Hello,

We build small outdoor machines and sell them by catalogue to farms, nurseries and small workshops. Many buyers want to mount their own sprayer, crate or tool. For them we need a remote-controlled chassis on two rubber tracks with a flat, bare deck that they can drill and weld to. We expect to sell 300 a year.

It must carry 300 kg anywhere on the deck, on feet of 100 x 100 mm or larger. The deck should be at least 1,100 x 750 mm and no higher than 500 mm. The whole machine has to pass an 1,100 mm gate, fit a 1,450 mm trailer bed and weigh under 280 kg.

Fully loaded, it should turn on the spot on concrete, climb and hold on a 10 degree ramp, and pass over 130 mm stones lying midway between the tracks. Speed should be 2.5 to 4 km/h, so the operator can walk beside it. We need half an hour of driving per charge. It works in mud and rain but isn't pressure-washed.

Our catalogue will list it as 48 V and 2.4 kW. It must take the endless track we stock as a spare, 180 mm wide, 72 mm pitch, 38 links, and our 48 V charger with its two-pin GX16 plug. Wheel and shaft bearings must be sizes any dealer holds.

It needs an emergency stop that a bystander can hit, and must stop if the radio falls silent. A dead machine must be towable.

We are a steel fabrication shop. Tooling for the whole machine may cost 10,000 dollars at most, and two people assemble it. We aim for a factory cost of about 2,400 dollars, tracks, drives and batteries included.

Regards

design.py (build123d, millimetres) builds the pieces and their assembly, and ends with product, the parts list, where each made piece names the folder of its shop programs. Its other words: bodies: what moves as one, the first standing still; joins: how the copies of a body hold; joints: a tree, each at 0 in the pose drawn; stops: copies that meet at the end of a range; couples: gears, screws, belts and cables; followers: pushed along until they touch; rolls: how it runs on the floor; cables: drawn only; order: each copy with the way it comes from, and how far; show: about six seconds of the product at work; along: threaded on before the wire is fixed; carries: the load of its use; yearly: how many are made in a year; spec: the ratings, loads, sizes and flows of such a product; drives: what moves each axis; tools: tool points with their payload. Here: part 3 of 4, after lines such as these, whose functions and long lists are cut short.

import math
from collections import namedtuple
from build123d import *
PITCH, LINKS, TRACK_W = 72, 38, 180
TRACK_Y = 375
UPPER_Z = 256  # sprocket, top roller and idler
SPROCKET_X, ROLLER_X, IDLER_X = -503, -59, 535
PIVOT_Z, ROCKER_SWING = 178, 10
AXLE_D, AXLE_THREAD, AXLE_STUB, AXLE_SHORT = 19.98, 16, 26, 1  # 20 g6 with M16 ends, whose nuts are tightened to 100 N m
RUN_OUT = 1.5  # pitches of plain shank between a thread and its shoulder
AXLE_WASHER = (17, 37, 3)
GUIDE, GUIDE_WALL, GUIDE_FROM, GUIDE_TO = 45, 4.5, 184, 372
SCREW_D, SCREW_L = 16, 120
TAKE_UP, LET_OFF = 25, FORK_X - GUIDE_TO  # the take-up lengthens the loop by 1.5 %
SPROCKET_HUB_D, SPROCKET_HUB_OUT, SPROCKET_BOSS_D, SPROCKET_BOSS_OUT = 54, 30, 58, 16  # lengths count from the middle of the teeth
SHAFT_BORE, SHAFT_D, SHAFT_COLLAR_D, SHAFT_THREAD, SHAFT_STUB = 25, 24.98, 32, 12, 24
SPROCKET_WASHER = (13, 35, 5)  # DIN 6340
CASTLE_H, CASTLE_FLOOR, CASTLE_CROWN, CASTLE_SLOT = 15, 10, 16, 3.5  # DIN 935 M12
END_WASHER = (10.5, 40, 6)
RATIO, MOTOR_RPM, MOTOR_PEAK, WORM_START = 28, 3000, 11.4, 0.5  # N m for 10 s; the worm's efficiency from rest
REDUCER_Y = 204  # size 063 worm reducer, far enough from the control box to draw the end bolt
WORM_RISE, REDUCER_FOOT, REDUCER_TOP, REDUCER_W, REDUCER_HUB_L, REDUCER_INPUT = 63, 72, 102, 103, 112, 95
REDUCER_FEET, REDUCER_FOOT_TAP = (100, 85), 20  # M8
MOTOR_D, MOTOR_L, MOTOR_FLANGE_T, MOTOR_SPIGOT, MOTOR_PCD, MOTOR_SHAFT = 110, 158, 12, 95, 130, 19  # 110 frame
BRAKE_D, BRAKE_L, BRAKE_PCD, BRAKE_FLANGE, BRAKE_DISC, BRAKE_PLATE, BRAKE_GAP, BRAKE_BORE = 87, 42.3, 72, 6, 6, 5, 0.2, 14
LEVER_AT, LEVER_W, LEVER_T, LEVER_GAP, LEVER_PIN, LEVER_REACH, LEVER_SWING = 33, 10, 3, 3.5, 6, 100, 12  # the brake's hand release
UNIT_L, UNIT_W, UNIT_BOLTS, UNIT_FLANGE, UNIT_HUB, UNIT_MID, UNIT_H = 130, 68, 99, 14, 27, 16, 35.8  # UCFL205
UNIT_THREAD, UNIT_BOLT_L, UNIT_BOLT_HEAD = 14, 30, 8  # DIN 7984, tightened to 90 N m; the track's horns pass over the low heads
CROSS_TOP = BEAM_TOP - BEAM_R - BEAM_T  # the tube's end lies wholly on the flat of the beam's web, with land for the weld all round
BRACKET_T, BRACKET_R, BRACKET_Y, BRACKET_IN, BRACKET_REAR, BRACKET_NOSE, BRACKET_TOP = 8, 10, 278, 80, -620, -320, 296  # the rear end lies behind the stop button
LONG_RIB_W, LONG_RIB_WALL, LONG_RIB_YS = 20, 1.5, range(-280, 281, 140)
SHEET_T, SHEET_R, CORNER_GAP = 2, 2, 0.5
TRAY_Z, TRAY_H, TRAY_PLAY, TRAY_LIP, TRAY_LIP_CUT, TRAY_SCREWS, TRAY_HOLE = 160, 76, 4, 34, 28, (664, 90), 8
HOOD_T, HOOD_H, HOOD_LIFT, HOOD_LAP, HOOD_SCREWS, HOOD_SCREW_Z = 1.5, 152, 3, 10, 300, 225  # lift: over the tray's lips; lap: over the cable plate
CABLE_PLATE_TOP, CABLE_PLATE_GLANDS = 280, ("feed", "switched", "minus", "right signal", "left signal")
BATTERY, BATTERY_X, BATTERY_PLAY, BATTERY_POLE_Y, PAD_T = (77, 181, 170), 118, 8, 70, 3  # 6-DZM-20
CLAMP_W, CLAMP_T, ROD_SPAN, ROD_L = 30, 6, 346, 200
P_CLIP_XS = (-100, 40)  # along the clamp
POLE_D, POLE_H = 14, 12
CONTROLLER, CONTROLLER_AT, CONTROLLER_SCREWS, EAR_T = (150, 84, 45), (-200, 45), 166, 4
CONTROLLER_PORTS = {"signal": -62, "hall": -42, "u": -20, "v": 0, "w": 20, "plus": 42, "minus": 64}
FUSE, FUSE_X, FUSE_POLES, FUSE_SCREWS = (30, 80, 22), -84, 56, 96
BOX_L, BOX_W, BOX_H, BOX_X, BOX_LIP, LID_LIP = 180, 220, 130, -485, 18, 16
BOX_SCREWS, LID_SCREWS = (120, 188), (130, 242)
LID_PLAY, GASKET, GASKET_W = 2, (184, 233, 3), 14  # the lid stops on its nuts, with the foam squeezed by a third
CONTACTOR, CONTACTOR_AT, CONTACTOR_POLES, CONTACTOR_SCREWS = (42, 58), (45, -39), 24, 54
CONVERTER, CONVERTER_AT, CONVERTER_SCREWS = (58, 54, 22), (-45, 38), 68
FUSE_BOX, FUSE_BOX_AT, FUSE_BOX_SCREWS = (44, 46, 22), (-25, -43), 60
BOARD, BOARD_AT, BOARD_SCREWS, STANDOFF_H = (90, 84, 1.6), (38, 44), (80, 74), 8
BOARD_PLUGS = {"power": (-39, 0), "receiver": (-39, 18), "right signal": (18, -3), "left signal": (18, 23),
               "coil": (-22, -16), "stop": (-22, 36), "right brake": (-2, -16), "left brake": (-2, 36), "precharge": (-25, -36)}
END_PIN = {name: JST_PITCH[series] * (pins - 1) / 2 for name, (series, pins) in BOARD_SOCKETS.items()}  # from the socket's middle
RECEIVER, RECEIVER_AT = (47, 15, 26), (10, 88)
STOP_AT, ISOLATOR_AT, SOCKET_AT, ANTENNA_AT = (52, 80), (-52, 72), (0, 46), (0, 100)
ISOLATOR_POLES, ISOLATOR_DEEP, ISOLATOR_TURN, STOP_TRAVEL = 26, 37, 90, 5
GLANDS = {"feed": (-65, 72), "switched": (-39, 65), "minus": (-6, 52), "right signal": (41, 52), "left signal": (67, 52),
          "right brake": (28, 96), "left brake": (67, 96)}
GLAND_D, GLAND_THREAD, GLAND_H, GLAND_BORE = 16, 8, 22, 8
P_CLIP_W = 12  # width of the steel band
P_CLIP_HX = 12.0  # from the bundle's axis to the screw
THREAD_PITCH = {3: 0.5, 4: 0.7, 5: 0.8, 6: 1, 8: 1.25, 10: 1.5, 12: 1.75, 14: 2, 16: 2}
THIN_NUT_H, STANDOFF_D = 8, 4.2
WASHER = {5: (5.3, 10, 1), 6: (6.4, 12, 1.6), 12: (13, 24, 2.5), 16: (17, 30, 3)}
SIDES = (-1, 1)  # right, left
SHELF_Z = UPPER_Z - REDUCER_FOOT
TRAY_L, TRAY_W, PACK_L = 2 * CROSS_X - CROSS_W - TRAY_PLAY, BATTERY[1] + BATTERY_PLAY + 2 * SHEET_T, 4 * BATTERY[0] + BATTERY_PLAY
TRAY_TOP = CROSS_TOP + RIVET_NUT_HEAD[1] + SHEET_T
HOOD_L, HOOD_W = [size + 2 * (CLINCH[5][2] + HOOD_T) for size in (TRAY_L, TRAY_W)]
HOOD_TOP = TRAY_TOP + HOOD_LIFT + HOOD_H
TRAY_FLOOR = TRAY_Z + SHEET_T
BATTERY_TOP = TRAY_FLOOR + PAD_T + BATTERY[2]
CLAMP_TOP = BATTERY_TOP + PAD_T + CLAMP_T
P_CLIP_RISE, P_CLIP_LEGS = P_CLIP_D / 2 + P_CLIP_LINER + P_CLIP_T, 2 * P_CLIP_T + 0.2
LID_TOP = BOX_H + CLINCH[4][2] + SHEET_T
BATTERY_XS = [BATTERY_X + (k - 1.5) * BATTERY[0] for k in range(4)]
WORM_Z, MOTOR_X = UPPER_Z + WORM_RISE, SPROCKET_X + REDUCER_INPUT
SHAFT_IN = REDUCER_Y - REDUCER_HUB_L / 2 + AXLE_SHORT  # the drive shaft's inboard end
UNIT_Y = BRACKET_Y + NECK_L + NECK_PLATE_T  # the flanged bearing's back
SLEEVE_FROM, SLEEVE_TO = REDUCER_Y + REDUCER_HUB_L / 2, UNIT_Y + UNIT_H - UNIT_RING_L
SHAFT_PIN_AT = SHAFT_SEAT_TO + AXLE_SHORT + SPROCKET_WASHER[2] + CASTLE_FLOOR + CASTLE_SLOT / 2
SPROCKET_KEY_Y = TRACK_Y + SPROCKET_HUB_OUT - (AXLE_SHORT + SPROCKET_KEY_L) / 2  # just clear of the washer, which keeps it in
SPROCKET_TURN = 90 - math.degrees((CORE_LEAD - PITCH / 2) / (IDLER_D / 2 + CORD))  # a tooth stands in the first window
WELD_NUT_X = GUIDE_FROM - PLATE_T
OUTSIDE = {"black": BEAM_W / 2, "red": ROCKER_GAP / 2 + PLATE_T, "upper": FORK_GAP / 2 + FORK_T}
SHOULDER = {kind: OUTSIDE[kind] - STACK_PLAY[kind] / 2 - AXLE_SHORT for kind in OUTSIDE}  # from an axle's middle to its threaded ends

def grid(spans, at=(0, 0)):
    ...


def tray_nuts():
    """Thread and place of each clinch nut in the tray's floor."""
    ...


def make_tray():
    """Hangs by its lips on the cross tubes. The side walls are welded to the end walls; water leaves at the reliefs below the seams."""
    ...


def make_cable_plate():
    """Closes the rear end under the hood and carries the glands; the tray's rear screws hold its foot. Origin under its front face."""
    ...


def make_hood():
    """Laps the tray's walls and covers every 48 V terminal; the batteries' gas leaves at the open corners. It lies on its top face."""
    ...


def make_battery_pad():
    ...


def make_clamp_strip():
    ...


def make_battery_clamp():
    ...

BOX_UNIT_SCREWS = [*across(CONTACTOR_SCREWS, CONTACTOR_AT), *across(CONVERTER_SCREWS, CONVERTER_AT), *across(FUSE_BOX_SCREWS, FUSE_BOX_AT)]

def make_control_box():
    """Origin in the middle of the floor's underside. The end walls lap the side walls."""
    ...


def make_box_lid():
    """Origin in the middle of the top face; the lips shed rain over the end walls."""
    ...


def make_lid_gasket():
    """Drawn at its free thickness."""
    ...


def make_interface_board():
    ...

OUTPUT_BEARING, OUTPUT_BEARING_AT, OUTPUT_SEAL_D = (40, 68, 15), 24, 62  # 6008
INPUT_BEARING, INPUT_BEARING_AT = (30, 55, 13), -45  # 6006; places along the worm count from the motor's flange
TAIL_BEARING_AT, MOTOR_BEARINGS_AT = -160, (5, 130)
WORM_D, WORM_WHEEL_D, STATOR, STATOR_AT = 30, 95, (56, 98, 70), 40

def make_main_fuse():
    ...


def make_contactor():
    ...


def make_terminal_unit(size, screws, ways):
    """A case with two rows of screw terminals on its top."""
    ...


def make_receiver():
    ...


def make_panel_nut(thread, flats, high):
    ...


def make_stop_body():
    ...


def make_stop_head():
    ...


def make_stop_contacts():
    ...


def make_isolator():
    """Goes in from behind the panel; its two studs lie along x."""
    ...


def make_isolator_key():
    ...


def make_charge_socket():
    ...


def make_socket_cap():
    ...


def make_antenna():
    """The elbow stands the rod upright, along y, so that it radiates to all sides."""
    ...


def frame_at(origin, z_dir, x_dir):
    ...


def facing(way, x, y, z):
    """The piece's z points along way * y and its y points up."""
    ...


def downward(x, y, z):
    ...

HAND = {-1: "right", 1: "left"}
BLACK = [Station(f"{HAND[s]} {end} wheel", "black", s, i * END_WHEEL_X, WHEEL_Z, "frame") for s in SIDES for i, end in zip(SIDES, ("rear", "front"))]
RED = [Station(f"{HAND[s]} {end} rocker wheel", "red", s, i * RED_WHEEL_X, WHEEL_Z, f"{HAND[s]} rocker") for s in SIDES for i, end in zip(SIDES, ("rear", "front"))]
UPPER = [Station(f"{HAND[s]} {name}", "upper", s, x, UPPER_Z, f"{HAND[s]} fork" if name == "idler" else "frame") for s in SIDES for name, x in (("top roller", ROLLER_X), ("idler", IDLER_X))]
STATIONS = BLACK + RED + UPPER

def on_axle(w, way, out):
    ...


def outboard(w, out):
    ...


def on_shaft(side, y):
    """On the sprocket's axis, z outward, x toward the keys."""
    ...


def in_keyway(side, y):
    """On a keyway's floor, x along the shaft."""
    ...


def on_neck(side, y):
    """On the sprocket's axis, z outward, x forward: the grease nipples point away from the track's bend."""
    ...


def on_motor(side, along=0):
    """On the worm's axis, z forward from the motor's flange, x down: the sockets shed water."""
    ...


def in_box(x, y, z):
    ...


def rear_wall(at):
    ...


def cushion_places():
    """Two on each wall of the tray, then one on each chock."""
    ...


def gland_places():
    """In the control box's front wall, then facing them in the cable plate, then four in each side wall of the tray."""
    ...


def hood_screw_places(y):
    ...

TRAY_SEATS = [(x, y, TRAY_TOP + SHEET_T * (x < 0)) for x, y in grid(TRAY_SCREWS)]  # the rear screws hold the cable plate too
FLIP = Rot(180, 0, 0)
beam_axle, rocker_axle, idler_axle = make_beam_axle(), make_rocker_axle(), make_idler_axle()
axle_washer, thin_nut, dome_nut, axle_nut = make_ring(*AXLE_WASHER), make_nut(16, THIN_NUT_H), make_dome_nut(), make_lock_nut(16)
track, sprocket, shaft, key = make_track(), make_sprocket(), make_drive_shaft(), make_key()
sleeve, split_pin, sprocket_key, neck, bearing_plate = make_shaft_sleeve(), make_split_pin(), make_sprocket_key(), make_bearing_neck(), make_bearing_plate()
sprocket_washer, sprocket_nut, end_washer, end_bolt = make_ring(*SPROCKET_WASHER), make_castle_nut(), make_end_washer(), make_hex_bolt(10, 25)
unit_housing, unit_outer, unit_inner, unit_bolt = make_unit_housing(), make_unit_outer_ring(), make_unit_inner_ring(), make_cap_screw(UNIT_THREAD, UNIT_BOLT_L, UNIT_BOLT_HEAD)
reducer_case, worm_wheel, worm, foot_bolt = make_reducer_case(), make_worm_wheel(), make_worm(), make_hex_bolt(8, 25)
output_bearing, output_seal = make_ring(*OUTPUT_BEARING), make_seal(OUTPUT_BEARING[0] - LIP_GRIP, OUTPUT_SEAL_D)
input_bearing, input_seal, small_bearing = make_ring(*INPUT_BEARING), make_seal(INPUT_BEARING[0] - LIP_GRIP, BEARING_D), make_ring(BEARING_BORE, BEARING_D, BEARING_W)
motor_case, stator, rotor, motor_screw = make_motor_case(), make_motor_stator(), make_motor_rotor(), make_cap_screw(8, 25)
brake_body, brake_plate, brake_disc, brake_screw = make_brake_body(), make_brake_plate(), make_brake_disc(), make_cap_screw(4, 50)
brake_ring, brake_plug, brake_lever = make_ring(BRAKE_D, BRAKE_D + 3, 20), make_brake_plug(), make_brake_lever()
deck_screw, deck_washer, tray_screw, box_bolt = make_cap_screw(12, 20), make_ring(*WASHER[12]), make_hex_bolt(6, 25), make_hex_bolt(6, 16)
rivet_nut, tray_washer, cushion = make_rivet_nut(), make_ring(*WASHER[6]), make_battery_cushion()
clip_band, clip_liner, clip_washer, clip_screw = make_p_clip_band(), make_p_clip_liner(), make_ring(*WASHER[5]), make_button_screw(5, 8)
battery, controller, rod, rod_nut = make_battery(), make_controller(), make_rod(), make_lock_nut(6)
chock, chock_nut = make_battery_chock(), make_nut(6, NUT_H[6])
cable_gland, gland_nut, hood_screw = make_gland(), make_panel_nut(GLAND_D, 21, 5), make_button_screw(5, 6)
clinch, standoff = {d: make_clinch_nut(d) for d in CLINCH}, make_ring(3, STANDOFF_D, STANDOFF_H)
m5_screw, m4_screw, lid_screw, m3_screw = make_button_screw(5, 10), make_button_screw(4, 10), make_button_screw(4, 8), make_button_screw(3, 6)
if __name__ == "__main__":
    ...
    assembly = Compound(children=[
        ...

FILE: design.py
        *[on_axle(w, 1, 0) * beam_axle for w in BLACK],  # Beam axle
        *[on_axle(w, 1, 0) * rocker_axle for w in RED],  # Rocker axle
        *[on_axle(w, 1, 0) * idler_axle for w in UPPER],  # Idler axle
        *[on_axle(w, way, OUTSIDE[w.kind]) * axle_washer for w in STATIONS for way in (w.side, -w.side)],  # Axle washer
        *[outboard(w, AXLE_WASHER[2]) * thin_nut for w in STATIONS],  # Thin nut
        *[outboard(w, AXLE_WASHER[2] + THIN_NUT_H) * dome_nut for w in STATIONS],  # Dome nut
        *[on_axle(w, -w.side, OUTSIDE[w.kind] + AXLE_WASHER[2]) * axle_nut for w in STATIONS],  # Axle nut
        *[Location((0, s * TRACK_Y, 0)) * track for s in SIDES],  # Track

        *[on_shaft(s, TRACK_Y) * sprocket for s in SIDES],  # Sprocket
        *[on_shaft(s, SHAFT_IN) * shaft for s in SIDES],  # Drive shaft
        *[on_shaft(s, SLEEVE_FROM) * sleeve for s in SIDES],  # Shaft sleeve
        *[in_keyway(s, REDUCER_Y) * key for s in SIDES],  # Key
        *[in_keyway(s, SPROCKET_KEY_Y) * sprocket_key for s in SIDES],  # Sprocket key
        *[on_shaft(s, TRACK_Y + SPROCKET_HUB_OUT) * sprocket_washer for s in SIDES],  # Sprocket washer
        *[on_shaft(s, TRACK_Y + SPROCKET_HUB_OUT + SPROCKET_WASHER[2]) * sprocket_nut for s in SIDES],  # Sprocket nut
        *[on_shaft(s, SHAFT_IN + SHAFT_PIN_AT) * frame_at((CASTLE_CROWN / 2, 0, 0), (1, 0, 0), (0, 1, 0)) * split_pin for s in SIDES],  # Split pin
        *[on_shaft(s, SHAFT_IN - AXLE_SHORT) * FLIP * end_washer for s in SIDES],  # End washer
        *[on_shaft(s, SHAFT_IN - AXLE_SHORT - END_WASHER[2]) * FLIP * end_bolt for s in SIDES],  # End bolt
        *[on_neck(s, UNIT_Y) * unit_housing for s in SIDES],  # Flange bearing housing
        *[on_neck(s, UNIT_Y) * unit_outer for s in SIDES],  # Flange bearing outer ring
        *[on_shaft(s, UNIT_Y) * unit_inner for s in SIDES],  # Flange bearing inner ring
        *[on_neck(s, UNIT_Y + UNIT_FLANGE) * Pos(i * UNIT_BOLTS / 2, 0) * unit_bolt for s in SIDES for i in SIDES],  # Bearing bolt
        *[Location((SPROCKET_X, s * REDUCER_Y, UPPER_Z)) * reducer_case for s in SIDES],  # Reducer case
        *[on_shaft(s, REDUCER_Y) * worm_wheel for s in SIDES],  # Worm wheel
        *[on_motor(s) * worm for s in SIDES],  # Worm
        *[facing(way, SPROCKET_X, s * REDUCER_Y + way * OUTPUT_BEARING_AT, UPPER_Z) * output_bearing for s in SIDES for way in SIDES],  # Reducer output bearing
        *[facing(-way, SPROCKET_X, s * REDUCER_Y + way * REDUCER_W / 2, UPPER_Z) * output_seal for s in SIDES for way in SIDES],  # Reducer output seal
        *[on_motor(s, INPUT_BEARING_AT) * input_bearing for s in SIDES],  # Reducer input bearing
        *[on_motor(s, -20) * FLIP * input_seal for s in SIDES],  # Reducer input seal
        *[on_motor(s, TAIL_BEARING_AT) * small_bearing for s in SIDES],  # Reducer tail bearing
        *[downward(x, y, SHELF_Z - BRACKET_T) * foot_bolt for s in SIDES for x, y in grid(REDUCER_FEET, (SPROCKET_X, s * REDUCER_Y))],  # Foot bolt
        *[on_motor(s) * motor_case for s in SIDES],  # Motor case
        *[on_motor(s, STATOR_AT + STATOR[2] / 2) * stator for s in SIDES],  # Motor stator
        *[on_motor(s) * rotor for s in SIDES],  # Motor rotor
        *[on_motor(s, z) * small_bearing for s in SIDES for z in MOTOR_BEARINGS_AT],  # Motor bearing
        *[on_motor(s, MOTOR_FLANGE_T) * place * motor_screw for s in SIDES for place in PolarLocations(MOTOR_PCD / 2, 4, 45)],  # Motor screw
        *[on_motor(s, MOTOR_L) * brake_body for s in SIDES],  # Brake body
        *[on_motor(s, MOTOR_L) * brake_plate for s in SIDES],  # Brake plate
        *[on_motor(s, MOTOR_L) * brake_disc for s in SIDES],  # Brake disc
        *[on_motor(s, MOTOR_L + BRAKE_FLANGE / 2) * brake_ring for s in SIDES],  # Brake dust ring
        *[on_motor(s, MOTOR_L + BRAKE_L) * brake_plug for s in SIDES],  # Brake plug
        *[on_motor(s, MOTOR_L + LEVER_AT) * brake_lever for s in SIDES],  # Brake lever
        *[on_motor(s, MOTOR_L + BRAKE_L) * place * brake_screw for s in SIDES for place in PolarLocations(BRAKE_PCD / 2, 3, 60)],  # Brake screw

        Location((0, 0, TRAY_Z)) * make_tray(),  # Tray-1
        Location((SHEET_T - TRAY_L / 2, 0, TRAY_TOP)) * make_cable_plate(),  # Cable plate-1
        *[Location((*at, CROSS_TOP)) * rivet_nut for at in grid(TRAY_SCREWS)],  # Rivet nut
        *[Location(at) * tray_washer for at in TRAY_SEATS],  # Tray washer
        *[Location(at) * Pos(0, 0, WASHER[6][2]) * tray_screw for at in TRAY_SEATS],  # Tray screw
        *[downward(*at, TRAY_Z) * clinch[5] for thread, at in tray_nuts() if thread == 5],  # Tray nut
        *[downward(*at, TRAY_Z) * clinch[6] for thread, at in tray_nuts() if thread == 6],  # Rod seat
        *[Location((CONTROLLER_AT[0], s * CONTROLLER_AT[1], TRAY_FLOOR)) * controller for s in SIDES],  # Motor controller
        Location((FUSE_X, 0, TRAY_FLOOR)) * make_main_fuse(),  # Main fuse-1
        *[Location((*at, TRAY_FLOOR + EAR_T)) * m5_screw for thread, at in tray_nuts() if thread == 5],  # Controller screw
        Location((BATTERY_X, 0, TRAY_FLOOR)) * make_battery_pad(),  # Battery pad-1
        *[Location((BATTERY_X + i * PACK_L / 2, 0, TRAY_FLOOR), (0, 0, 90 - 90 * i)) * chock for i in SIDES],  # Battery chock
        *[Location((BATTERY_X + i * ROD_SPAN / 2, 0, TRAY_FLOOR + SHEET_T)) * chock_nut for i in SIDES],  # Chock nut
        *[place * cushion for place in cushion_places()],  # Battery cushion
        *[Location((x, 0, TRAY_FLOOR + PAD_T), (0, 0, 180 * k)) * battery for k, x in enumerate(BATTERY_XS)],  # Battery
        Location((BATTERY_X, 0, BATTERY_TOP)) * make_clamp_strip(),  # Clamp strip-1
        Location((BATTERY_X, 0, BATTERY_TOP + PAD_T)) * make_battery_clamp(),  # Battery clamp-1
        *[Location((BATTERY_X + i * ROD_SPAN / 2, 0, TRAY_Z - 6 + ROD_L)) * rod for i in SIDES],  # Clamp rod
        *[Location((BATTERY_X + i * ROD_SPAN / 2, 0, CLAMP_TOP)) * rod_nut for i in SIDES],  # Clamp nut
        *[Location((BATTERY_X + x, P_CLIP_HX, CLAMP_TOP), (0, 0, -90)) * clip_band for x in P_CLIP_XS],  # Cable clip
        *[Location((BATTERY_X + x, P_CLIP_HX, CLAMP_TOP), (0, 0, -90)) * clip_liner for x in P_CLIP_XS],  # Clip liner
        *[Location((BATTERY_X + x, 0, CLAMP_TOP + P_CLIP_LEGS)) * clip_washer for x in P_CLIP_XS],  # Clip washer
        *[Location((BATTERY_X + x, 0, CLAMP_TOP + P_CLIP_LEGS + WASHER[5][2])) * clip_screw for x in P_CLIP_XS],  # Clip screw
        downward(0, 0, HOOD_TOP) * make_hood(),  # Hood-1
        *[place * clinch[5] for place in hood_screw_places(TRAY_W / 2)],  # Hood nut
        *[place * hood_screw for place in hood_screw_places(HOOD_W / 2)],  # Hood screw

        Location(in_box(0, 0, 0)) * make_control_box(),  # Control box-1
        Location(in_box(0, 0, LID_TOP)) * make_box_lid(),  # Box lid-1
        Location(in_box(0, 0, LID_TOP - SHEET_T - GASKET[2])) * make_lid_gasket(),  # Lid gasket-1
        *[Location(in_box(x, y, SHEET_T)) * clinch[6] for x, y in grid(BOX_SCREWS)],  # Box nut
        *[downward(*in_box(x, y, -BRACKET_T)) * box_bolt for x, y in grid(BOX_SCREWS)],  # Box bolt
        *[Location(in_box(x, y, BOX_H)) * clinch[4] for x, y in grid(LID_SCREWS)],  # Lid nut
        *[Location(in_box(x, y, LID_TOP)) * lid_screw for x, y in grid(LID_SCREWS)],  # Lid screw
        *[downward(*in_box(x, y, 0)) * clinch[4] for x, y in BOX_UNIT_SCREWS],  # Floor nut
        *[Location(in_box(x, y, SHEET_T + EAR_T)) * m4_screw for x, y in BOX_UNIT_SCREWS],  # Floor screw
        Location(in_box(*CONTACTOR_AT, SHEET_T)) * make_contactor(),  # Contactor-1
        Location(in_box(*CONVERTER_AT, SHEET_T)) * make_terminal_unit(CONVERTER, CONVERTER_SCREWS, 2),  # Converter-1
        Location(in_box(*FUSE_BOX_AT, SHEET_T)) * make_terminal_unit(FUSE_BOX, FUSE_BOX_SCREWS, 3),  # Fuse box-1
        *[Location(in_box(x, y, 0)) * standoff for x, y in grid(BOARD_SCREWS, BOARD_AT)],  # Standoff
        Location(in_box(*BOARD_AT, STANDOFF_H)) * make_interface_board(),  # Interface board-1
        *[Location(in_box(x, y, STANDOFF_H + BOARD[2])) * m3_screw for x, y in grid(BOARD_SCREWS, BOARD_AT)],  # Board screw
        Location(in_box(RECEIVER_AT[0], BOX_W / 2 - SHEET_T - RECEIVER[1] / 2, RECEIVER_AT[1])) * make_receiver(),  # Receiver-1
        *[place * cable_gland for place in gland_places()],  # Cable gland
        *[place * gland_nut for place in gland_places()],  # Gland nut
        rear_wall(STOP_AT) * make_stop_body(),  # Stop button body-1
        rear_wall(STOP_AT) * make_stop_head(),  # Stop button head-1
        rear_wall(STOP_AT) * make_panel_nut(22, 26, 6),  # Stop button nut-1
        rear_wall(STOP_AT) * make_stop_contacts(),  # Stop button contacts-1
        rear_wall(ISOLATOR_AT) * make_isolator(),  # Isolator-1
        rear_wall(ISOLATOR_AT) * make_isolator_key(),  # Isolator key-1
        rear_wall(ISOLATOR_AT) * Pos(0, 0, -SHEET_T) * FLIP * make_panel_nut(20, 26, 5),  # Isolator nut-1
        rear_wall(SOCKET_AT) * make_charge_socket(),  # Charging socket-1
        rear_wall(SOCKET_AT) * make_socket_cap(),  # Socket cap-1
        rear_wall(SOCKET_AT) * make_panel_nut(16, 19, 3),  # Socket nut-1
        rear_wall(ANTENNA_AT) * make_antenna(),  # Antenna-1
        rear_wall(ANTENNA_AT) * make_panel_nut(6, 8, 2.5),  # Antenna nut-1
    ])


# ---- The product
def copies(name, last, first=1):
    return [f"{name}-{k}" for k in range(first, last + 1)]


def share(name, index, each=1):
    """The copies of a piece that belong to the index-th side or wheel."""
    return copies(name, (index + 1) * each, index * each + 1)


def hand(name, side, each=1):
    return share(name, SIDES.index(side), each)


def one(name, side):
    return hand(name, side)[0]


def made(folder, finish, material="mild steel S235", **more):
    return {"folder": folder, "material": material, "finish": finish, **more}


def bought(name, material, finish, grams, **more):
    return {"bought": name, "material": material, "finish": finish, "grams": grams, **more}


def standard(name):
    return {"bought": name, "finish": "zinc steel"}


def thread(male, d, start, end, pitch=None):
    return {"male": male, "d": d, "pitch": pitch or THREAD_PITCH[d], "from": list(start), "to": list(end)}


def axle_threads(kind):
    end = SHOULDER[kind]
    return [thread(True, AXLE_THREAD, (0, 0, s * (end + RUN_OUT * THREAD_PITCH[AXLE_THREAD])), (0, 0, s * (end + AXLE_STUB))) for s in SIDES]


BLACK_PAINT, GREY_PAINT, RED_PAINT, ZINC, BRIGHT = "#16181d paint", "#9aa7b8 paint", "#d21e32 paint", "zinc steel", "bright steel"
REDUCER = f"worm gear reducer size 063, {RATIO} to 1, 130 N m at full speed and 200 N m at starting speeds, hollow output 25, tapped feet"
MOTOR = f"brushless motor 48 V 1200 W {MOTOR_RPM} rpm, 3.8 N m, {MOTOR_PEAK} N m peak, 110 frame, with Hall sensors and tail shaft"
BRAKE = "spring-applied brake 4 N m, 24 V, bore 14, 87 x 42.3, flange, with latching hand release, dust ring and plug"
UNIT = "two-bolt flanged ball bearing UCFL205 with grub screws, bore 25"
STOP = "latching emergency stop switch for a 22 mm hole, red mushroom, 1 NC, 10 A"
ISOLATOR = "battery isolator switch 48 V 100 A, with key"
SOCKET = "charging socket GX16-2, 48 V 5 A, with rubber cap"
GLAND = "nylon gland M16 x 1.5 for cables of 4 to 8 mm, with locknut"
P_CLIP = "P-clip 7 mm, band 12 wide, rubber-lined steel, M5"
ANTENNA = "2.4 GHz elbow antenna on an SMA bulkhead"

PIECES = {
    "Deck sheet": made("deck_sheet", GREY_PAINT),
    "Deck rim": made("deck_rim", GREY_PAINT),
    "Rear rib": made("rear_rib", GREY_PAINT),
    "Front rib": made("front_rib", GREY_PAINT),
    "Long rib": made("long_rib", GREY_PAINT),
    "Rear end rib": made("rear_end_rib", GREY_PAINT),
    "Front end rib": made("front_end_rib", GREY_PAINT),
    **{name: made(name.lower().replace(" ", "_"), BLACK_PAINT) for name in (
        "Side beam", "Bulkhead", "Pivot tube", "Roller lug", "Rocker stop", "Pedestal", "Guide", "Guide collar", "End plate", "Cross tube", "Post", "Post cap",
        "Right bracket", "Left bracket", "Bumper", "Towing block", "Rocker plate", "Slide", "Slide cap", "Idler fork", "Battery clamp")},
    "Pivot pin": made("pivot_pin", BLACK_PAINT, "structural steel S355"),
    "Black hub": made("wheel_hub", BLACK_PAINT, "structural steel S355"),
    "Red hub": made("wheel_hub", RED_PAINT, "structural steel S355"),
    "Black dish": made("wheel_dish", BLACK_PAINT, "steel DC01"),
    "Red dish": made("wheel_dish", RED_PAINT, "steel DC01"),
    "Idler wheel": made("idler_wheel", BLACK_PAINT, "cast iron"),
    "Sprocket": made("sprocket", "#2b2b2e paint", "ductile iron"),
    "Drive shaft": made("drive_shaft", ZINC, "steel C45"),
    "Shaft sleeve": made("shaft_sleeve", ZINC, "structural steel S355"),
    "End washer": made("end_washer", ZINC, "structural steel S355"),
    "Beam axle": made("beam_axle", ZINC, "steel C45", threads=axle_threads("black")),
    "Rocker axle": made("rocker_axle", ZINC, "steel C45", threads=axle_threads("red")),
    "Idler axle": made("idler_axle", ZINC, "steel C45", threads=axle_threads("upper")),
    **{name: made(name.lower().replace(" ", "_"), ZINC, "structural steel S355") for name in ("Bearing spacer", "Beam spacer", "Rocker spacer", "Idler spacer")},
    "Tray": made("tray", BLACK_PAINT, "steel DC01"),
    "Cable plate": made("cable_plate", BLACK_PAINT, "steel DC01"),
    "Hood": made("hood", BLACK_PAINT, "aluminium 5052-H32"),
    "Control box": made("control_box", BLACK_PAINT, "steel DC01"),
    "Box lid": made("box_lid", BLACK_PAINT, "steel DC01"),
    "Battery chock": made("battery_chock", BLACK_PAINT, "steel DC01"),
    "Battery pad": made("battery_pad", "black rubber", "rubber EPDM"),
    "Clamp strip": made("clamp_strip", "black rubber", "rubber EPDM"),
    "Battery cushion": made("battery_cushion", "black foam", "foam"),  # closed-cell EPDM
    "Lid gasket": made("lid_gasket", "black foam", "foam"),  # closed-cell EPDM
    "Interface board": made("interface_board", "green", "FR4"),
    "Bearing neck": made("bearing_neck", BLACK_PAINT),
    "Bearing plate": made("bearing_plate", BLACK_PAINT),

    "Track": bought(f"endless rubber track {TRACK_W} x {PITCH} x {LINKS}, a drive belt with steel cords and cores", "rubber", "#26282c rubber", 18000),
    "Bearing outer ring": {"bought": "BEARING 6204"},
    "Bearing inner ring": {"bought": "BEARING 6204"},
    "Circlip": bought("bore circlip DIN 472 47 x 1.75, groove 49.5 x 1.85", "spring steel", "blackened spring steel", 6.5),
    "Wheel seal": bought("rotary shaft seal 28 x 47 x 7, type A, nbr", "rubber NBR", "black rubber", 16),
    "Rocker bush": bought("flanged composite bush 20 x 23 x 21.5, flange 30", "mild steel strip with sintered bronze and PTFE lining", "tin-plated steel", 20),
    "Key": bought("parallel key DIN6885 A 8 x 7 x 50, steel C45", "steel C45", BRIGHT, 21),
    "Sprocket key": bought("square-ended parallel key DIN6885 B 8 x 7 x 40, steel C45", "steel C45", BRIGHT, 17.6),
    "Axle washer": bought("wide washer M16, 17 x 37 x 3", "steel", ZINC, 20),
    "Sprocket washer": bought("heavy washer DIN 6340 M12, 13 x 35 x 5, hardened and tempered", "steel C45", ZINC, 32),
    "Sprocket nut": bought("castle nut DIN 935 M12", "steel", "#d2b86a zinc steel", 17, threads=[thread(False, SHAFT_THREAD, (0, 0, 0), (0, 0, CASTLE_H))]),
    "Split pin": bought("opened split pin ISO1234 3.2 x 25, zinc-plated steel", "mild steel", ZINC, 1.7, set=True),  # goes in straight; its legs are opened afterwards
    "Rivet nut": bought("blind rivet nut M6, flat head, sheet 3-5.5, steel", "steel", ZINC, 4.7, threads=[thread(False, 6, (0, 0, -10), (0, 0, -16.5))]),
    "Cable clip": bought(P_CLIP, "steel", ZINC, 4.7),
    "Clip liner": bought(P_CLIP, "rubber", "black rubber", 0.8, flexible=True),
    "Guide nut": {"bought": "ISO4032 M16", "finish": BLACK_PAINT},
    "Tension screw": {"bought": f"ISO4017 M{SCREW_D}x{SCREW_L}", "finish": "blackened steel"},
    "Lock nut": {"bought": "ISO4035 M16", "finish": "blackened steel"},

    **{name: standard(size) for name, size in {
        "Thin nut": "ISO4035 M16", "Dome nut": "DIN1587 M16", "Axle nut": "ISO7040 M16", "Pivot nut": "ISO7040 M16", "Pivot washer": "ISO7089 M16",
        "End bolt": "ISO4017 M10x25", "Hood nut": "CLINCH M5", "Hood screw": "ISO7380 M5x6",
        "Foot bolt": "ISO4017 M8x25", "Motor screw": "ISO4762 M8x25", "Brake screw": "ISO4762 M4x50",
        "Deck screw": "ISO4762 M12x20", "Deck washer": "ISO7089 M12", "Tray screw": "ISO4017 M6x25", "Tray washer": "ISO7089 M6", "Clip washer": "ISO7089 M5", "Clip screw": "ISO7380 M5x8", "Tray nut": "CLINCH M5", "Rod seat": "CLINCH M6",
        "Controller screw": "ISO7380 M5x10", "Clamp rod": f"ROD M6x{ROD_L}", "Chock nut": "ISO4032 M6", "Clamp nut": "ISO7040 M6", "Box nut": "CLINCH M6", "Box bolt": "ISO4017 M6x16",
        "Lid nut": "CLINCH M4", "Lid screw": "ISO7380 M4x8", "Floor nut": "CLINCH M4", "Floor screw": "ISO7380 M4x10", "Standoff": f"STANDOFF M3x{STANDOFF_H}",
        "Board screw": "ISO7380 M3x6"}.items()},
    "Bearing bolt": bought(f"low-head socket cap screw DIN 7984 M{UNIT_THREAD}x{UNIT_BOLT_L}, class 08.8, with thread lock", "steel", ZINC, 50, threads=[thread(True, UNIT_THREAD, (0, 0, 0), (0, 0, -UNIT_BOLT_L))]),
    "Flange bearing housing": bought(UNIT, "cast iron", BLACK_PAINT, 430),
    "Flange bearing outer ring": bought(UNIT, "bearing steel 100Cr6 with rubber seals", BRIGHT, 105),
    "Flange bearing inner ring": bought(UNIT, "bearing steel 100Cr6", BRIGHT, 86),
    "Reducer case": bought(REDUCER, "aluminium A380", "silver paint", 3100, threads=[
        *[thread(False, 8, (REDUCER_INPUT, y, z), (REDUCER_INPUT - 14, y, z)) for y, z in grid([MOTOR_PCD / math.sqrt(2)] * 2, (0, WORM_RISE))],
        *[thread(False, 8, (x, y, -REDUCER_FOOT), (x, y, REDUCER_FOOT_TAP - REDUCER_FOOT)) for x, y in grid(REDUCER_FEET)]]),
    "Worm wheel": bought(REDUCER, "phosphor bronze", "bronze", 1800),
    "Worm": bought(REDUCER, "case-hardening steel 16MnCr5", BRIGHT, 620),
    "Reducer output bearing": bought(REDUCER, "bearing steel 100Cr6", BRIGHT, 190),
    "Reducer output seal": bought(REDUCER, "rubber NBR", "black rubber", 25),
    "Reducer input bearing": bought(REDUCER, "bearing steel 100Cr6", BRIGHT, 120),
    "Reducer input seal": bought(REDUCER, "rubber NBR", "black rubber", 15),
    "Reducer tail bearing": bought(REDUCER, "bearing steel 100Cr6", BRIGHT, 105),
    "Motor case": bought(MOTOR, "aluminium 6063-T6", "black paint", 1500, threads=[
        thread(False, 4, (p.position.X, p.position.Y, MOTOR_L), (p.position.X, p.position.Y, MOTOR_L - 12)) for p in PolarLocations(BRAKE_PCD / 2, 3, 60)]),
    "Motor stator": bought(MOTOR, "electrical steel and copper", "copper", 2700),
    "Motor rotor": bought(MOTOR, "steel with magnets", BRIGHT, 1500),
    "Motor bearing": bought(MOTOR, "bearing steel 100Cr6", BRIGHT, 105),
    "Brake body": bought(BRAKE, "mild steel S235", ZINC, 850),
    "Brake plate": bought(BRAKE, "mild steel S235", "nitrided grey steel", 207),
    "Brake disc": bought(BRAKE, "steel hub, aluminium disc with linings", "black linings", 80),
    "Brake dust ring": bought(BRAKE, "rubber NBR", "black rubber", 10),
    "Brake plug": bought(BRAKE, "rubber NBR", "black rubber", 4),
    "Brake lever": bought(BRAKE, "mild steel S235", ZINC, 70),
    "Battery": bought("sealed lead-acid battery 12 V 20 Ah, 6-DZM-20", "ABS", "dark green plastic", 6800),
    "Motor controller": bought("four-quadrant brushless motor controller 48 V 1500 W with speed loop and regenerative braking, 90 A phase current for 10 s, 40 A from the battery, "
                               "with Hall input, enable input, ready output and low-voltage cut-off, sealed", "aluminium 6063-T6", "aluminium", 900),
    "Main fuse": bought("bolt-down fuse 80 A 58 V in its holder", "PA6-GF30 V0", "black plastic", 110),
    "Contactor": bought("sealed DC contactor 100 A, coil 24 V 4 W", "PBT-GF30 V0", "black plastic", 200),
    "Converter": bought("potted step-down converter 48 V to 24 V 72 W", "aluminium A380", "black paint", 130),
    "Fuse box": bought("three-way blade fuse box 58 V, with two 5 A fuses and one of 2 A", "PA6-GF30 V0", "black plastic", 60),
    "Receiver": bought("radio receiver 2.4 GHz, 6 channels, 5 V", "ABS", "black plastic", 15),
    "Cable gland": bought(GLAND, "PA6", "black plastic", 6, threads=[thread(True, GLAND_D, (0, 0, -GLAND_THREAD), (0, 0, 0), 1.5)]),
    "Gland nut": bought(GLAND, "PA6", "black plastic", 1, threads=[thread(False, GLAND_D, (0, 0, -7), (0, 0, -2), 1.5)]),
    "Stop button body": bought(STOP, "PA6", "black plastic", 14, threads=[thread(True, 22, (0, 0, -13), (0, 0, -0.5), 1.5)]),
    "Stop button head": bought(STOP, "PA6", "red plastic", 14),
    "Stop button nut": bought(STOP, "PA6", "grey plastic", 4, threads=[thread(False, 22, (0, 0, -8), (0, 0, -2), 1.5)]),
    "Stop button contacts": bought(STOP, "PA6", "grey plastic", 18),
    "Isolator": bought(ISOLATOR, "PA6-GF30 V0", "black plastic", 150, threads=[thread(True, 20, (0, 0, -2), (0, 0, 16), 1.5)]),
    "Isolator key": bought(ISOLATOR, "PA6", "red plastic", 10),
    "Isolator nut": bought(ISOLATOR, "brass", "nickel", 12, threads=[thread(False, 20, (0, 0, -7), (0, 0, -2), 1.5)]),
    "Charging socket": bought(SOCKET, "zinc", "nickel", 14, threads=[thread(True, 16, (0, 0, -14), (0, 0, 0), 1)]),
    "Socket cap": bought(SOCKET, "rubber EPDM", "black rubber", 2),
    "Socket nut": bought(SOCKET, "zinc", "nickel", 3, threads=[thread(False, 16, (0, 0, -5), (0, 0, -2), 1)]),
    "Antenna": bought(ANTENNA, "TPE", "black plastic", 12, threads=[thread(True, 6, (0, 0, -11), (0, 0, 0), 0.7)]),
    "Antenna nut": bought(ANTENNA, "brass", "gold", 0.6, threads=[thread(False, 6, (0, 0, -4.5), (0, 0, -2), 0.7)]),
}

Wheel = namedtuple("Wheel", "hub dishes clips outer inner seals middle spacers axle washers thin dome nut")


def wheel(w):
    """The copies at one wheel; pairs are listed from -y to +y, washers from outboard to inboard."""
    k, n = STATIONS.index(w), STATIONS.index(w) % 4
    hub, dish, held = {"black": ("Black hub", "Black dish", "Beam"), "red": ("Red hub", "Red dish", "Rocker"), "upper": ("Idler wheel", None, "Idler")}[w.kind]
    return Wheel(share(hub, n)[0], share(dish, n, 2) if dish else [], *[share(name, k, 2) for name in ("Circlip", "Bearing outer ring", "Bearing inner ring", "Wheel seal")],
                 share("Bearing spacer", k)[0], share(f"{held} spacer", n, 2), share(f"{held} axle", n)[0], share("Axle washer", k, 2),
                 *[share(name, k)[0] for name in ("Thin nut", "Dome nut", "Axle nut")])


def tread(w):
    """The copy that runs on the track."""
    return wheel(w).dishes[0] if wheel(w).dishes else wheel(w).hub


def put(names, way=None, travel=None):
    step = {"put": [names] if isinstance(names, str) else list(names)}
    return {**step, "from": list(way), "travel": travel} if way else step


UP, DOWN, AHEAD, BEHIND = (0, 0, 1), (0, 0, -1), (1, 0, 0), (-1, 0, 0)
Y = {s: (0, s, 0) for s in SIDES}
BRACKETS = {-1: "Right bracket-1", 1: "Left bracket-1"}
BOX = "Control box-1"

BODIES = {"frame": ["Side beam-1"]}
# Every screw that has no lock nut or jam nut goes in with medium-strength thread locker, which is not listed as a join
JOINS, JOINTS, COUPLES, STOPS, FOLLOWERS = [], [], [], [], []
for s in SIDES:
    name, y, beam_copy = HAND[s], s * TRACK_Y, one("Side beam", s)
    BODIES[f"{name} rocker"] = [*hand("Rocker plate", s, 2), one("Pivot pin", s), one("Pivot washer", s), one("Pivot nut", s)]
    BODIES[f"{name} fork"] = [one(n, s) for n in ("Slide", "Slide cap", "Idler fork")]
    BODIES[f"{name} tension screw"] = hand("Tension screw", s)
    BODIES[f"{name} lock nut"] = hand("Lock nut", s)
    BODIES[f"{name} sprocket"] = [one(n, s) for n in ("Sprocket", "Drive shaft", "Shaft sleeve", "Sprocket washer", "Sprocket nut", "Split pin", "End washer", "End bolt", "Flange bearing inner ring", "Worm wheel", "Key", "Sprocket key")]
    BODIES[f"{name} rotor"] = [one(n, s) for n in ("Motor rotor", "Worm", "Brake disc")]
    BODIES[f"{name} brake lever"] = hand("Brake lever", s)
    turns = 360 / THREAD_PITCH[SCREW_D]
    JOINTS += [
        {"name": f"{name} sprocket", "type": "hinge", "on": "frame", "moves": f"{name} sprocket", "at": [SPROCKET_X, y, UPPER_Z], "axis": Y[1]},
        {"name": f"{name} rotor", "type": "hinge", "on": "frame", "moves": f"{name} rotor", "at": [MOTOR_X, s * REDUCER_Y, WORM_Z], "axis": AHEAD},
        {"name": f"{name} brake lever", "type": "hinge", "on": "frame", "moves": f"{name} brake lever", "at": [MOTOR_X + MOTOR_L + LEVER_AT, s * REDUCER_Y, WORM_Z], "axis": Y[-1],
         "range": [0, LEVER_SWING], "holds_by": [one("Brake lever", s), one("Brake body", s)]},
        {"name": f"{name} rocker", "type": "hinge", "on": "frame", "moves": f"{name} rocker", "at": [0, y, PIVOT_Z], "axis": Y[1], "range": [-ROCKER_SWING, ROCKER_SWING], "holds_by": "load"},
        # the range is the working one: turned on past the slide's stop, the screw comes right out of its nut
        {"name": f"{name} tension screw", "type": "screw", "on": "frame", "moves": f"{name} tension screw", "at": [WELD_NUT_X, y, UPPER_Z], "axis": AHEAD, "pitch": THREAD_PITCH[SCREW_D],
         "range": [-LET_OFF * turns, TAKE_UP * turns], "after": {f"{name} lock nut": -TAKE_UP * turns}, "holds_by": [one("Lock nut", s), one("Guide nut", s)]},
        {"name": f"{name} lock nut", "type": "screw", "on": f"{name} tension screw", "moves": f"{name} lock nut", "at": [WELD_NUT_X, y, UPPER_Z], "axis": AHEAD, "pitch": THREAD_PITCH[SCREW_D], "range": [-TAKE_UP * turns, 0]},
        {"name": f"{name} tension", "type": "slide", "on": "frame", "moves": f"{name} fork", "at": [GUIDE_TO, y, UPPER_Z], "axis": AHEAD, "range": [-LET_OFF, TAKE_UP]},
    ]
    FOLLOWERS.append({"joint": f"{name} tension", "between": [one("Slide cap", s), one("Tension screw", s)], "toward": -1})  # the track's pull keeps the slide on the screw
    STOPS += [{"joint": f"{name} rocker", "at": -s * end * ROCKER_SWING, "between": [hand("Rocker plate", s, 2)[1], block]} for end, block in zip(SIDES, hand("Rocker stop", s, 2))]
    STOPS.append({"joint": f"{name} tension", "at": -LET_OFF, "between": [one("Idler fork", s), one("Guide", s)]})
    COUPLES.append({"follows": f"{name} rotor", "drive": f"{name} sprocket", "ratio": RATIO, "between": [one("Worm", s), one("Worm wheel", s)], "unit": True})
    # MIG welds, whose beads are left off
    JOINS += [[part, beam_copy, "weld"] for part in (*hand("Bulkhead", s, 2), one("Pivot tube", s), *hand("Roller lug", s, 2), *hand("Rocker stop", s, 2), *hand("Pedestal", s, 2), *copies("Cross tube", 2))]
    JOINS += [[one("Guide", s), part, "weld"] for part in (*hand("Pedestal", s, 2), one("Guide collar", s))]
    JOINS += [[one(a, s), one(b, s), "weld"] for a, b in (("End plate", "Guide collar"), ("Guide nut", "End plate"), ("Slide cap", "Slide"), ("Idler fork", "Slide"))]
    JOINS += [[BRACKETS[s], "Cross tube-1", "weld"], [one("Pivot pin", s), hand("Rocker plate", s, 2)[0], "weld"]]
    JOINS += [[one("Bearing neck", s), part, "weld"] for part in (one("Bearing plate", s), BRACKETS[s])]  # 6 mm fillets all round, centred by a plug through the bores
    JOINS += [[bush_copy, one("Pivot tube", s), "press"] for bush_copy in hand("Rocker bush", s, 2)]
for k in range(4):
    JOINS += [[f"Post-{k + 1}", f"Cross tube-{k // 2 + 1}", "weld"], [f"Post cap-{k + 1}", f"Post-{k + 1}", "weld"]]
LONG_RIBS, REAR_END_RIBS, FRONT_END_RIBS = (copies(name, len(LONG_RIB_YS)) for name in ("Long rib", "Rear end rib", "Front end rib"))
JOINS += [[part, "Deck sheet-1", "weld"] for part in (*copies("Deck rim", 2), "Rear rib-1", "Front rib-1", *LONG_RIBS, *REAR_END_RIBS, *FRONT_END_RIBS)]  # stitch welds
for rib, end_ribs in (("Rear rib-1", REAR_END_RIBS), ("Front rib-1", FRONT_END_RIBS)):
    JOINS += [[rib, part, "weld"] for part in (*copies("Deck rim", 2), *LONG_RIBS, *end_ribs)]
    JOINS += [[part, half, "weld"] for part, y in zip(end_ribs, LONG_RIB_YS) for s, half in zip(SIDES, copies("Deck rim", 2)) if s * y >= 0]
JOINS += [["Deck rim-1", "Deck rim-2", "weld"]]
JOINS += [*[["Bumper-1", bracket, "weld"] for bracket in BRACKETS.values()], ["Towing block-1", "Cross tube-2", "weld"]]
JOINS += [[f"Rivet nut-{k + 1}", f"Cross tube-{k // 2 + 1}", "crimp"] for k in range(4)]  # upset behind the wall
# Clinch nuts and standoffs are pressed into holes of their own size, and the sheet flows into their undercut, which is left off
JOINS += [[nut, "Tray-1", "press"] for nut in (*copies("Tray nut", 6), *copies("Rod seat", 2), *copies("Hood nut", 4))]
JOINS += [[nut, BOX, "press"] for nut in (*copies("Box nut", 4), *copies("Lid nut", 4), *copies("Floor nut", 6), *copies("Standoff", 4))]
JOINS += [["Receiver-1", BOX, "glue"], ["Battery pad-1", "Tray-1", "glue"], ["Clamp strip-1", "Battery clamp-1", "glue"], ["Lid gasket-1", "Box lid-1", "glue"]]  # foam tape, contact adhesive
JOINS += [[strip, wall, "glue"] for strip, wall in zip(copies("Battery cushion", 6), ["Tray-1"] * 4 + copies("Battery chock", 2))]
BODIES.update({"stop button": ["Stop button head-1"], "isolator key": ["Isolator key-1"]})
JOINTS += [
    {"name": "stop button", "type": "slide", "on": "frame", "moves": "stop button", "at": in_box(-BOX_L / 2, *STOP_AT), "axis": AHEAD, "range": [0, STOP_TRAVEL], "holds_by": ["Stop button head-1", "Stop button body-1"]},
    {"name": "isolator key", "type": "hinge", "on": "frame", "moves": "isolator key", "at": in_box(-BOX_L / 2, *ISOLATOR_AT), "axis": BEHIND, "range": [0, ISOLATOR_TURN], "holds_by": ["Isolator key-1", "Isolator-1"]}]
for w in STATIONS:
    c = wheel(w)
    BODIES[w.name] = [c.hub, *c.dishes, *c.clips, *c.outer, *c.seals]
    BODIES[w.carrier] += [*c.inner, c.middle, *c.spacers, c.axle, *c.washers, c.thin, c.dome, c.nut]
    JOINTS.append({"name": w.name, "type": "hinge", "on": w.carrier, "moves": w.name, "at": [w.x, w.side * TRACK_Y, w.z], "axis": Y[1]})
    COUPLES.append({"follows": w.name, "drive": f"{HAND[w.side]} sprocket", "between": [tread(w), one("Sprocket", w.side)], "belt": one("Track", w.side)})
    JOINS += [[part, c.hub, how] for parts, how in ((c.dishes, "weld"), (c.clips, "snap"), (c.outer, "press"), (c.seals, "press")) for part in parts]


def side_frame(s):
    return {"group": f"{HAND[s]} side frame", "steps": [
        put(one("Side beam", s)), put(hand("Bulkhead", s, 2), DOWN, 70), put(one("Pivot tube", s), Y[s], 150), put(hand("Roller lug", s, 2), UP, 30), put(hand("Rocker stop", s, 2), Y[-s], 30),
        put(hand("Pedestal", s, 2), UP, 30), put(one("Guide", s), UP, 60), put(one("Guide collar", s), BEHIND, 40), put(one("End plate", s), BEHIND, 20), put(one("Guide nut", s), BEHIND, 20)]}


def bracket_steps(s):
    """The neck is welded to its plate and faced to height, then welded to the bracket's wall."""
    name = HAND[s]
    return [{"group": f"{name} neck", "steps": [put(one("Bearing plate", s)), put(one("Bearing neck", s), Y[-s], 20)]},
            {"group": f"{name} bracket", "steps": [put(BRACKETS[s]), put(f"@{name} neck", Y[s], 20)]}, put(f"@{name} bracket", BEHIND, 90)]


def wheel_steps(w):
    """The wheel is built aside and offered up; then the axle goes through."""
    c, out = wheel(w), Y[w.side]
    steps = [put(c.hub), *[put(dish_copy, Y[way], 40) for way, dish_copy in zip(SIDES, c.dishes)]]
    steps += [put(c.clips[0], Y[-1], 45), put([c.outer[0], c.inner[0]], Y[-1], 45), put(c.middle, Y[1], 80), put(c.clips[1], Y[1], 45), put([c.outer[1], c.inner[1]], Y[1], 45)]
    steps += [put(part, Y[way], 40) for pair in (c.seals, c.spacers) for way, part in zip(SIDES, pair)]
    way_in = (AHEAD if w.x == IDLER_X else UP) if w.kind == "upper" else DOWN
    return [{"group": w.name, "steps": steps}, put(f"@{w.name}", way_in, 170), put(c.axle, out, 230), put(c.washers[0], out, 35), put(c.thin, out, 35), put(c.dome, out, 30),
            put(c.washers[1], Y[-w.side], 35), put(c.nut, Y[-w.side], 35)]


def running_gear(s):
    name, plates = HAND[s], hand("Rocker plate", s, 2)
    return [
        *[put(bush_copy, Y[way], 30) for way, bush_copy in zip(SIDES, hand("Rocker bush", s, 2))],
        {"group": f"{name} rocker", "steps": [put(plates[0]), put(one("Pivot pin", s), Y[-s], 20)]}, put(f"@{name} rocker", Y[s], 190),
        put(plates[1], Y[-s], 45), put(one("Pivot washer", s), Y[-s], 35), put(one("Pivot nut", s), Y[-s], 35),
        {"group": f"{name} fork", "steps": [put(one("Slide", s)), put(one("Slide cap", s), BEHIND, 20), put(one("Idler fork", s), AHEAD, 20)]}, put(f"@{name} fork", AHEAD, 150),
        {"group": f"{name} adjuster", "steps": [put(one("Tension screw", s)), put(one("Lock nut", s), AHEAD, SCREW_L)]}, put(f"@{name} adjuster", BEHIND, 90),
        *[step for w in STATIONS if w.side == s for step in wheel_steps(w)]]


def drive_steps(s):
    name, keys = HAND[s], [one("Key", s), one("Sprocket key", s)]
    turn = math.radians(SPROCKET_TURN)
    keyward = (math.cos(turn), 0, math.sin(turn))
    reducer = [*[one(n, s) for n in ("Reducer case", "Worm wheel", "Worm", "Reducer input bearing", "Reducer input seal", "Reducer tail bearing")],
               *hand("Reducer output bearing", s, 2), *hand("Reducer output seal", s, 2)]
    return [
        {"group": f"{name} gear motor", "steps": [
            put(reducer), put([*[one(n, s) for n in ("Motor case", "Motor stator", "Motor rotor")], *hand("Motor bearing", s, 2)], AHEAD, 50), put(hand("Motor screw", s, 4), AHEAD, 30),
            put([one(n, s) for n in ("Brake body", "Brake plate", "Brake disc", "Brake dust ring", "Brake plug", "Brake lever")], AHEAD, 35), put(hand("Brake screw", s, 3), AHEAD, 55)]},
        put(f"@{name} gear motor", UP, 230),
        put(hand("Foot bolt", s, 4), DOWN, 35),  # left slack until the shaft has lined the reducer up
        {"group": f"{name} shaft", "steps": [
            put(one("Drive shaft", s)), put([one(f"Flange bearing {n}", s) for n in ("housing", "outer ring", "inner ring")], Y[-s], 230),
            put(one("Shaft sleeve", s), Y[-s], 190), put(keys, keyward, 15)]},
        put(f"@{name} shaft", Y[s], 200), put(hand("Bearing bolt", s, 2), Y[s], 35),
        put(one("End washer", s), Y[-s], 10), put(one("End bolt", s), Y[-s], 25),
        put(one("Sprocket", s), Y[s], 90), put(one("Sprocket washer", s), Y[s], 30), put(one("Sprocket nut", s), Y[s], 25), put(one("Split pin", s), keyward, 30),
        {"put": hand("Track", s), "in_place": "wound"}]  # an endless belt, levered over sprocket and idler with the slide run back


ORDER = [
    *[side_frame(s) for s in SIDES], put("@right side frame"), put(copies("Cross tube", 2), Y[1], 30), put("@left side frame", Y[1], 30),
    *[step for s in SIDES for step in bracket_steps(s)], put("Bumper-1", BEHIND, 30), put("Towing block-1", AHEAD, 30), put(copies("Post", 4), UP, 20), put(copies("Post cap", 4), UP, 20),
    *[step for s in SIDES for step in running_gear(s) + drive_steps(s)],
    {"group": "tray", "steps": [put("Tray-1"), put([*copies("Tray nut", 6), *copies("Rod seat", 2)], DOWN, 10), *[put(hand("Hood nut", s, 2), Y[s], 10) for s in SIDES],
        # the motor leads' glands, four a side, follow the twelve of control box and cable plate
        *[put(share(name, 3 + SIDES.index(s), 4), Y[way * s], 12) for s in SIDES for name, way in (("Cable gland", 1), ("Gland nut", -1))]]},
    put(copies("Rivet nut", 4), UP, 20), put("@tray", UP, 80), put("Cable plate-1", UP, 30), put(copies("Tray washer", 4), UP, 10), put(copies("Tray screw", 4), UP, 30),
    *[put(copies(name, len(GLANDS) + len(CABLE_PLATE_GLANDS), len(GLANDS) + 1), way, 12) for name, way in (("Cable gland", BEHIND), ("Gland nut", AHEAD))],
    put([*copies("Motor controller", 2), "Main fuse-1"], UP, 70), put(copies("Controller screw", 6), UP, 20),
    put(copies("Battery chock", 2), UP, 60), put(copies("Clamp rod", 2), UP, 20), put(copies("Chock nut", 2), UP, ROD_L), put("Battery pad-1", UP, 60),
    put(copies("Battery cushion", 6), UP, 60),
    *[put(block, UP, 190) for block in copies("Battery", 4)], put("Clamp strip-1", UP, 20), put("Battery clamp-1", UP, 30), put(copies("Clamp nut", 2), UP, 20),
    *[put(pair, UP, 10) for pair in zip(copies("Cable clip", 2), copies("Clip liner", 2))], put(copies("Clip washer", 2), UP, 10), put(copies("Clip screw", 2), UP, 12),
    {"group": "control box", "steps": [
        put(BOX), put([*copies("Box nut", 4), *copies("Lid nut", 4)], UP, 10), put([*copies("Floor nut", 6), *copies("Standoff", 4)], DOWN, 12),
        put(["Contactor-1", "Converter-1", "Fuse box-1", "Interface board-1"], UP, 140), put([*copies("Floor screw", 6), *copies("Board screw", 4)], UP, 15), put("Receiver-1", Y[-1], 10),
        put(copies("Cable gland", len(GLANDS)), AHEAD, 12), put(copies("Gland nut", len(GLANDS)), BEHIND, 10),
        put(["Stop button body-1", "Stop button head-1"], BEHIND, 20), put("Stop button nut-1", AHEAD, 15), put("Stop button contacts-1", AHEAD, 10),
        put("Isolator-1", AHEAD, 25), put("Isolator nut-1", BEHIND, 20),
        {**put("Isolator key-1", BEHIND, 15), "turn": {"at": in_box(-BOX_L / 2, *ISOLATOR_AT), "axis": BEHIND, "angle": ISOLATOR_TURN}},
        put(["Charging socket-1", "Socket cap-1"], BEHIND, 25), put("Antenna-1", BEHIND, 25), put(["Socket nut-1", "Antenna nut-1"], AHEAD, 20)]},
    put("@control box", UP, 220), put(copies("Box bolt", 4), DOWN, 25),
    {"group": "lid", "steps": [put("Box lid-1"), put("Lid gasket-1", DOWN, 20)]}, put("@lid", UP, 30), put(copies("Lid screw", 4), UP, 15),
    put("Hood-1", UP, HOOD_H), *[put(hand("Hood screw", s, 2), Y[s], 12) for s in SIDES],
    {"group": "deck", "steps": [put("Deck sheet-1"), put(["Rear rib-1", "Front rib-1"], DOWN, 20), put([*LONG_RIBS, *REAR_END_RIBS, *FRONT_END_RIBS], DOWN, 50), put("Deck rim-1", Y[-1], 40), put("Deck rim-2", Y[1], 40)]},
    put("@deck", UP, 60), put(copies("Deck washer", 4), UP, 50), put(copies("Deck screw", 4), UP, 70),
]


# Rails
#   48 V, 60 A running and 80 A at most: four batteries in series > 80 A fuse > isolator > contactor > both controllers, in 10 mm2.
#   48 V, 5 A: isolator's output > fuse box > converter; isolator's input > fuse box > charging socket; both return to the controllers' minus.
#   48 V, 0.8 A: the converter's fuse > the board's precharge relay and 68 ohms > 2 A fuse > contactor's output. The board measures the voltage at both ends.
#   24 V, 2 A: converter > interface board > stop button's closed contact > contactor, precharge relay and both brake coils, each switched to minus on the board.
#   5 V, 0.1 A: the board's regulator > its processor and the receiver.
# Motors: U, V and W in 6 mm2 and a five-core Hall cable, each from its own controller, which holds the speed downhill and on the inner track of a curve.
# Brakes: a two-core cable each, from an output of its own on the board.
# Controllers: speed, direction, enable, ready and minus in a five-core cable each, from the board.
# Receiver: throttle, steering, stop channel and supply in a five-core cable to the board; coax to the antenna.
# The stop button closes the brakes, drops the contactor and takes away both controllers' enable without the processor's help.
# The processor does the same on the radio's stop channel, when the radio falls silent, and when a controller is not ready or the pack is low.
# It closes the contactor once the precharge reaches 90 %, releases the brakes once both controllers are ready, and does not start while the sticks
# are off centre or the contactor's output stays live (welded contacts); its program is not part of this design
# Each cable ends in a ring lug, ferrule or keyed plug; these are not drawn as pieces
def lead(d, colour, *points):
    return {"d": d, "finish": f"{colour} rubber", "through": [["frame", list(at), list(way)] for at, way in points]}


def port(side, name, x=0, y=0, z=POLE_H):
    return CONTROLLER_AT[0] + CONTROLLER_PORTS[name] + x, side * CONTROLLER_AT[1] + y, TRAY_FLOOR + CONTROLLER[2] + z


def gland(name, x):
    return in_box(BOX_L / 2 + x, *GLANDS[name])


def plate_gland(name, x):
    return (-TRAY_L / 2 - x, *gland(name, 0)[1:])


def plug(name, up=0, y=0, x=0):
    """Over a socket of the board; x or y is -1 at its first pin and 1 at its last."""
    return in_box(BOARD_AT[0] + BOARD_PLUGS[name][0] + x * END_PIN[name], BOARD_AT[1] + BOARD_PLUGS[name][1] + y * END_PIN[name], STANDOFF_H + BOARD[2] + up)


def terminal(size, at, i, j):
    return in_box(at[0] + i * (size[0] / 2 - 7), at[1] + j * (size[1] / 2 - 7), SHEET_T + size[2] + 5)


def behind_panel(at, depth, y=0, z=0):
    return in_box(depth - BOX_L / 2, at[0] + y, at[1] + z)


def near(point, x=0, y=0, z=0):
    return point[0] + x, point[1] + y, point[2] + z


MAIN, PHASE, SIGNAL, WIRE, THIN = 7, 5.5, 4.5, 2.5, 1.8  # cable diameters
RIM_OF_POLE, LUG_Z, OUT, IN = POLE_D / 2, BATTERY_TOP + 5, GLAND_H + 4, -GLAND_THREAD - 3
LANE_Z = SHELF_Z + GLANDS["switched"][1]
STUD_IN, STUD_OUT = (behind_panel(ISOLATOR_AT, ISOLATOR_DEEP + POLE_H, s * ISOLATOR_POLES / 2) for s in SIDES)
CONTACT_IN, CONTACT_OUT = (in_box(CONTACTOR_AT[0] + s * (CONTACTOR_POLES / 2 + RIM_OF_POLE), CONTACTOR_AT[1], GLANDS["switched"][1]) for s in SIDES)
FUSE_OUT, FUSE_IN = ((FUSE_X, s * FUSE_POLES / 2, TRAY_FLOOR + FUSE[2] + POLE_H) for s in SIDES)
PACK_PLUS, PACK_MINUS = (BATTERY_XS[0] - RIM_OF_POLE, BATTERY_POLE_Y, LUG_Z), (BATTERY_XS[3], BATTERY_POLE_Y - RIM_OF_POLE, LUG_Z)
CONVERTER_PLUS, CONVERTER_MINUS = terminal(CONVERTER, CONVERTER_AT, 1, -1), terminal(CONVERTER, CONVERTER_AT, -1, -1)
BUS_FUSE_IN, BUS_FUSE_OUT = (terminal(FUSE_BOX, FUSE_BOX_AT, i, 0) for i in SIDES)
RECEIVER_MID = in_box(RECEIVER_AT[0], BOX_W / 2 - SHEET_T - RECEIVER[1] / 2, RECEIVER_AT[1])
CABLES = [
    *[lead(MAIN, "black", ((a + RIM_OF_POLE, s * BATTERY_POLE_Y, LUG_Z), AHEAD), ((b - RIM_OF_POLE, s * BATTERY_POLE_Y, LUG_Z), AHEAD)) for a, b, s in zip(BATTERY_XS, BATTERY_XS[1:], (-1, 1, -1))],
    lead(MAIN, "red", (PACK_PLUS, BEHIND), (near(PACK_PLUS, -34), BEHIND), (near(FUSE_IN, 0, 30, 100), (0, -0.3, -1)), (FUSE_IN, DOWN)),
    lead(MAIN, "black", (PACK_MINUS, Y[-1]), *[((BATTERY_X + x + i * P_CLIP_W, P_CLIP_HX, CLAMP_TOP + P_CLIP_RISE), BEHIND) for x in P_CLIP_XS[::-1] for i in SIDES[::-1]],
         (near(port(1, "minus"), 60, -14, 124), BEHIND), (near(port(1, "minus"), z=55), DOWN), (port(1, "minus"), DOWN)),
    *[lead(MAIN, colour, (port(1, name, y=-RIM_OF_POLE, z=5), Y[-1]), (port(-1, name, y=RIM_OF_POLE, z=5), Y[-1])) for name, colour in (("plus", "red"), ("minus", "black"))],
    lead(MAIN, "red", (FUSE_OUT, UP), (near(FUSE_OUT, -18, -22, 32), (-0.6, -0.7, 0.1)), (near(port(-1, "plus"), 0, -27), BEHIND), (near(port(-1, "u"), 0, -27), BEHIND),
         (plate_gland("feed", IN), BEHIND), (gland("feed", IN), BEHIND), (STUD_IN, BEHIND)),
    lead(MAIN, "red", (STUD_OUT, AHEAD), (CONTACT_IN, AHEAD)),
    lead(MAIN, "red", (CONTACT_OUT, AHEAD), (plate_gland("switched", IN), AHEAD), ((CONTROLLER_AT[0] - 20, -10, LANE_Z), (1, 0.4, 0)), (near(port(1, "plus"), -24, -28, 34), (0.7, 0.7, 0)), (port(1, "plus"), DOWN)),
    lead(4, "black", (port(-1, "minus"), UP), (near(port(-1, "minus"), -16, 18, 20), (-0.7, 0.7, 0)), (near(plate_gland("minus", 0), 108), BEHIND),
         (plate_gland("minus", IN), BEHIND), (gland("minus", IN), BEHIND), (near(CONVERTER_MINUS, 24, -6, 26), BEHIND), (CONVERTER_MINUS, DOWN)),
    *[lead(WIRE, "red", (near(stud, -7, 0, -RIM_OF_POLE), DOWN), (terminal(FUSE_BOX, FUSE_BOX_AT, -1, s), DOWN)) for s, stud in zip(SIDES, (STUD_IN, STUD_OUT))],
    lead(WIRE, "red", (terminal(FUSE_BOX, FUSE_BOX_AT, 1, 1), UP), (near(CONVERTER_PLUS, 6, -30, 16), (-0.2, 1, 0)), (CONVERTER_PLUS, DOWN)),
    lead(THIN, "red", (near(terminal(FUSE_BOX, FUSE_BOX_AT, 1, 1), 2.5), UP), (plug("precharge", 16, x=-1), DOWN), (plug("precharge", x=-1), DOWN)),
    lead(THIN, "orange", (near(CONTACT_OUT, -RIM_OF_POLE, -RIM_OF_POLE), Y[-1]), (near(CONTACT_IN, 0, -32, -4), BEHIND), (near(BUS_FUSE_IN, 14, -10, 24), (-0.7, 0.7, -0.2)), (BUS_FUSE_IN, DOWN)),
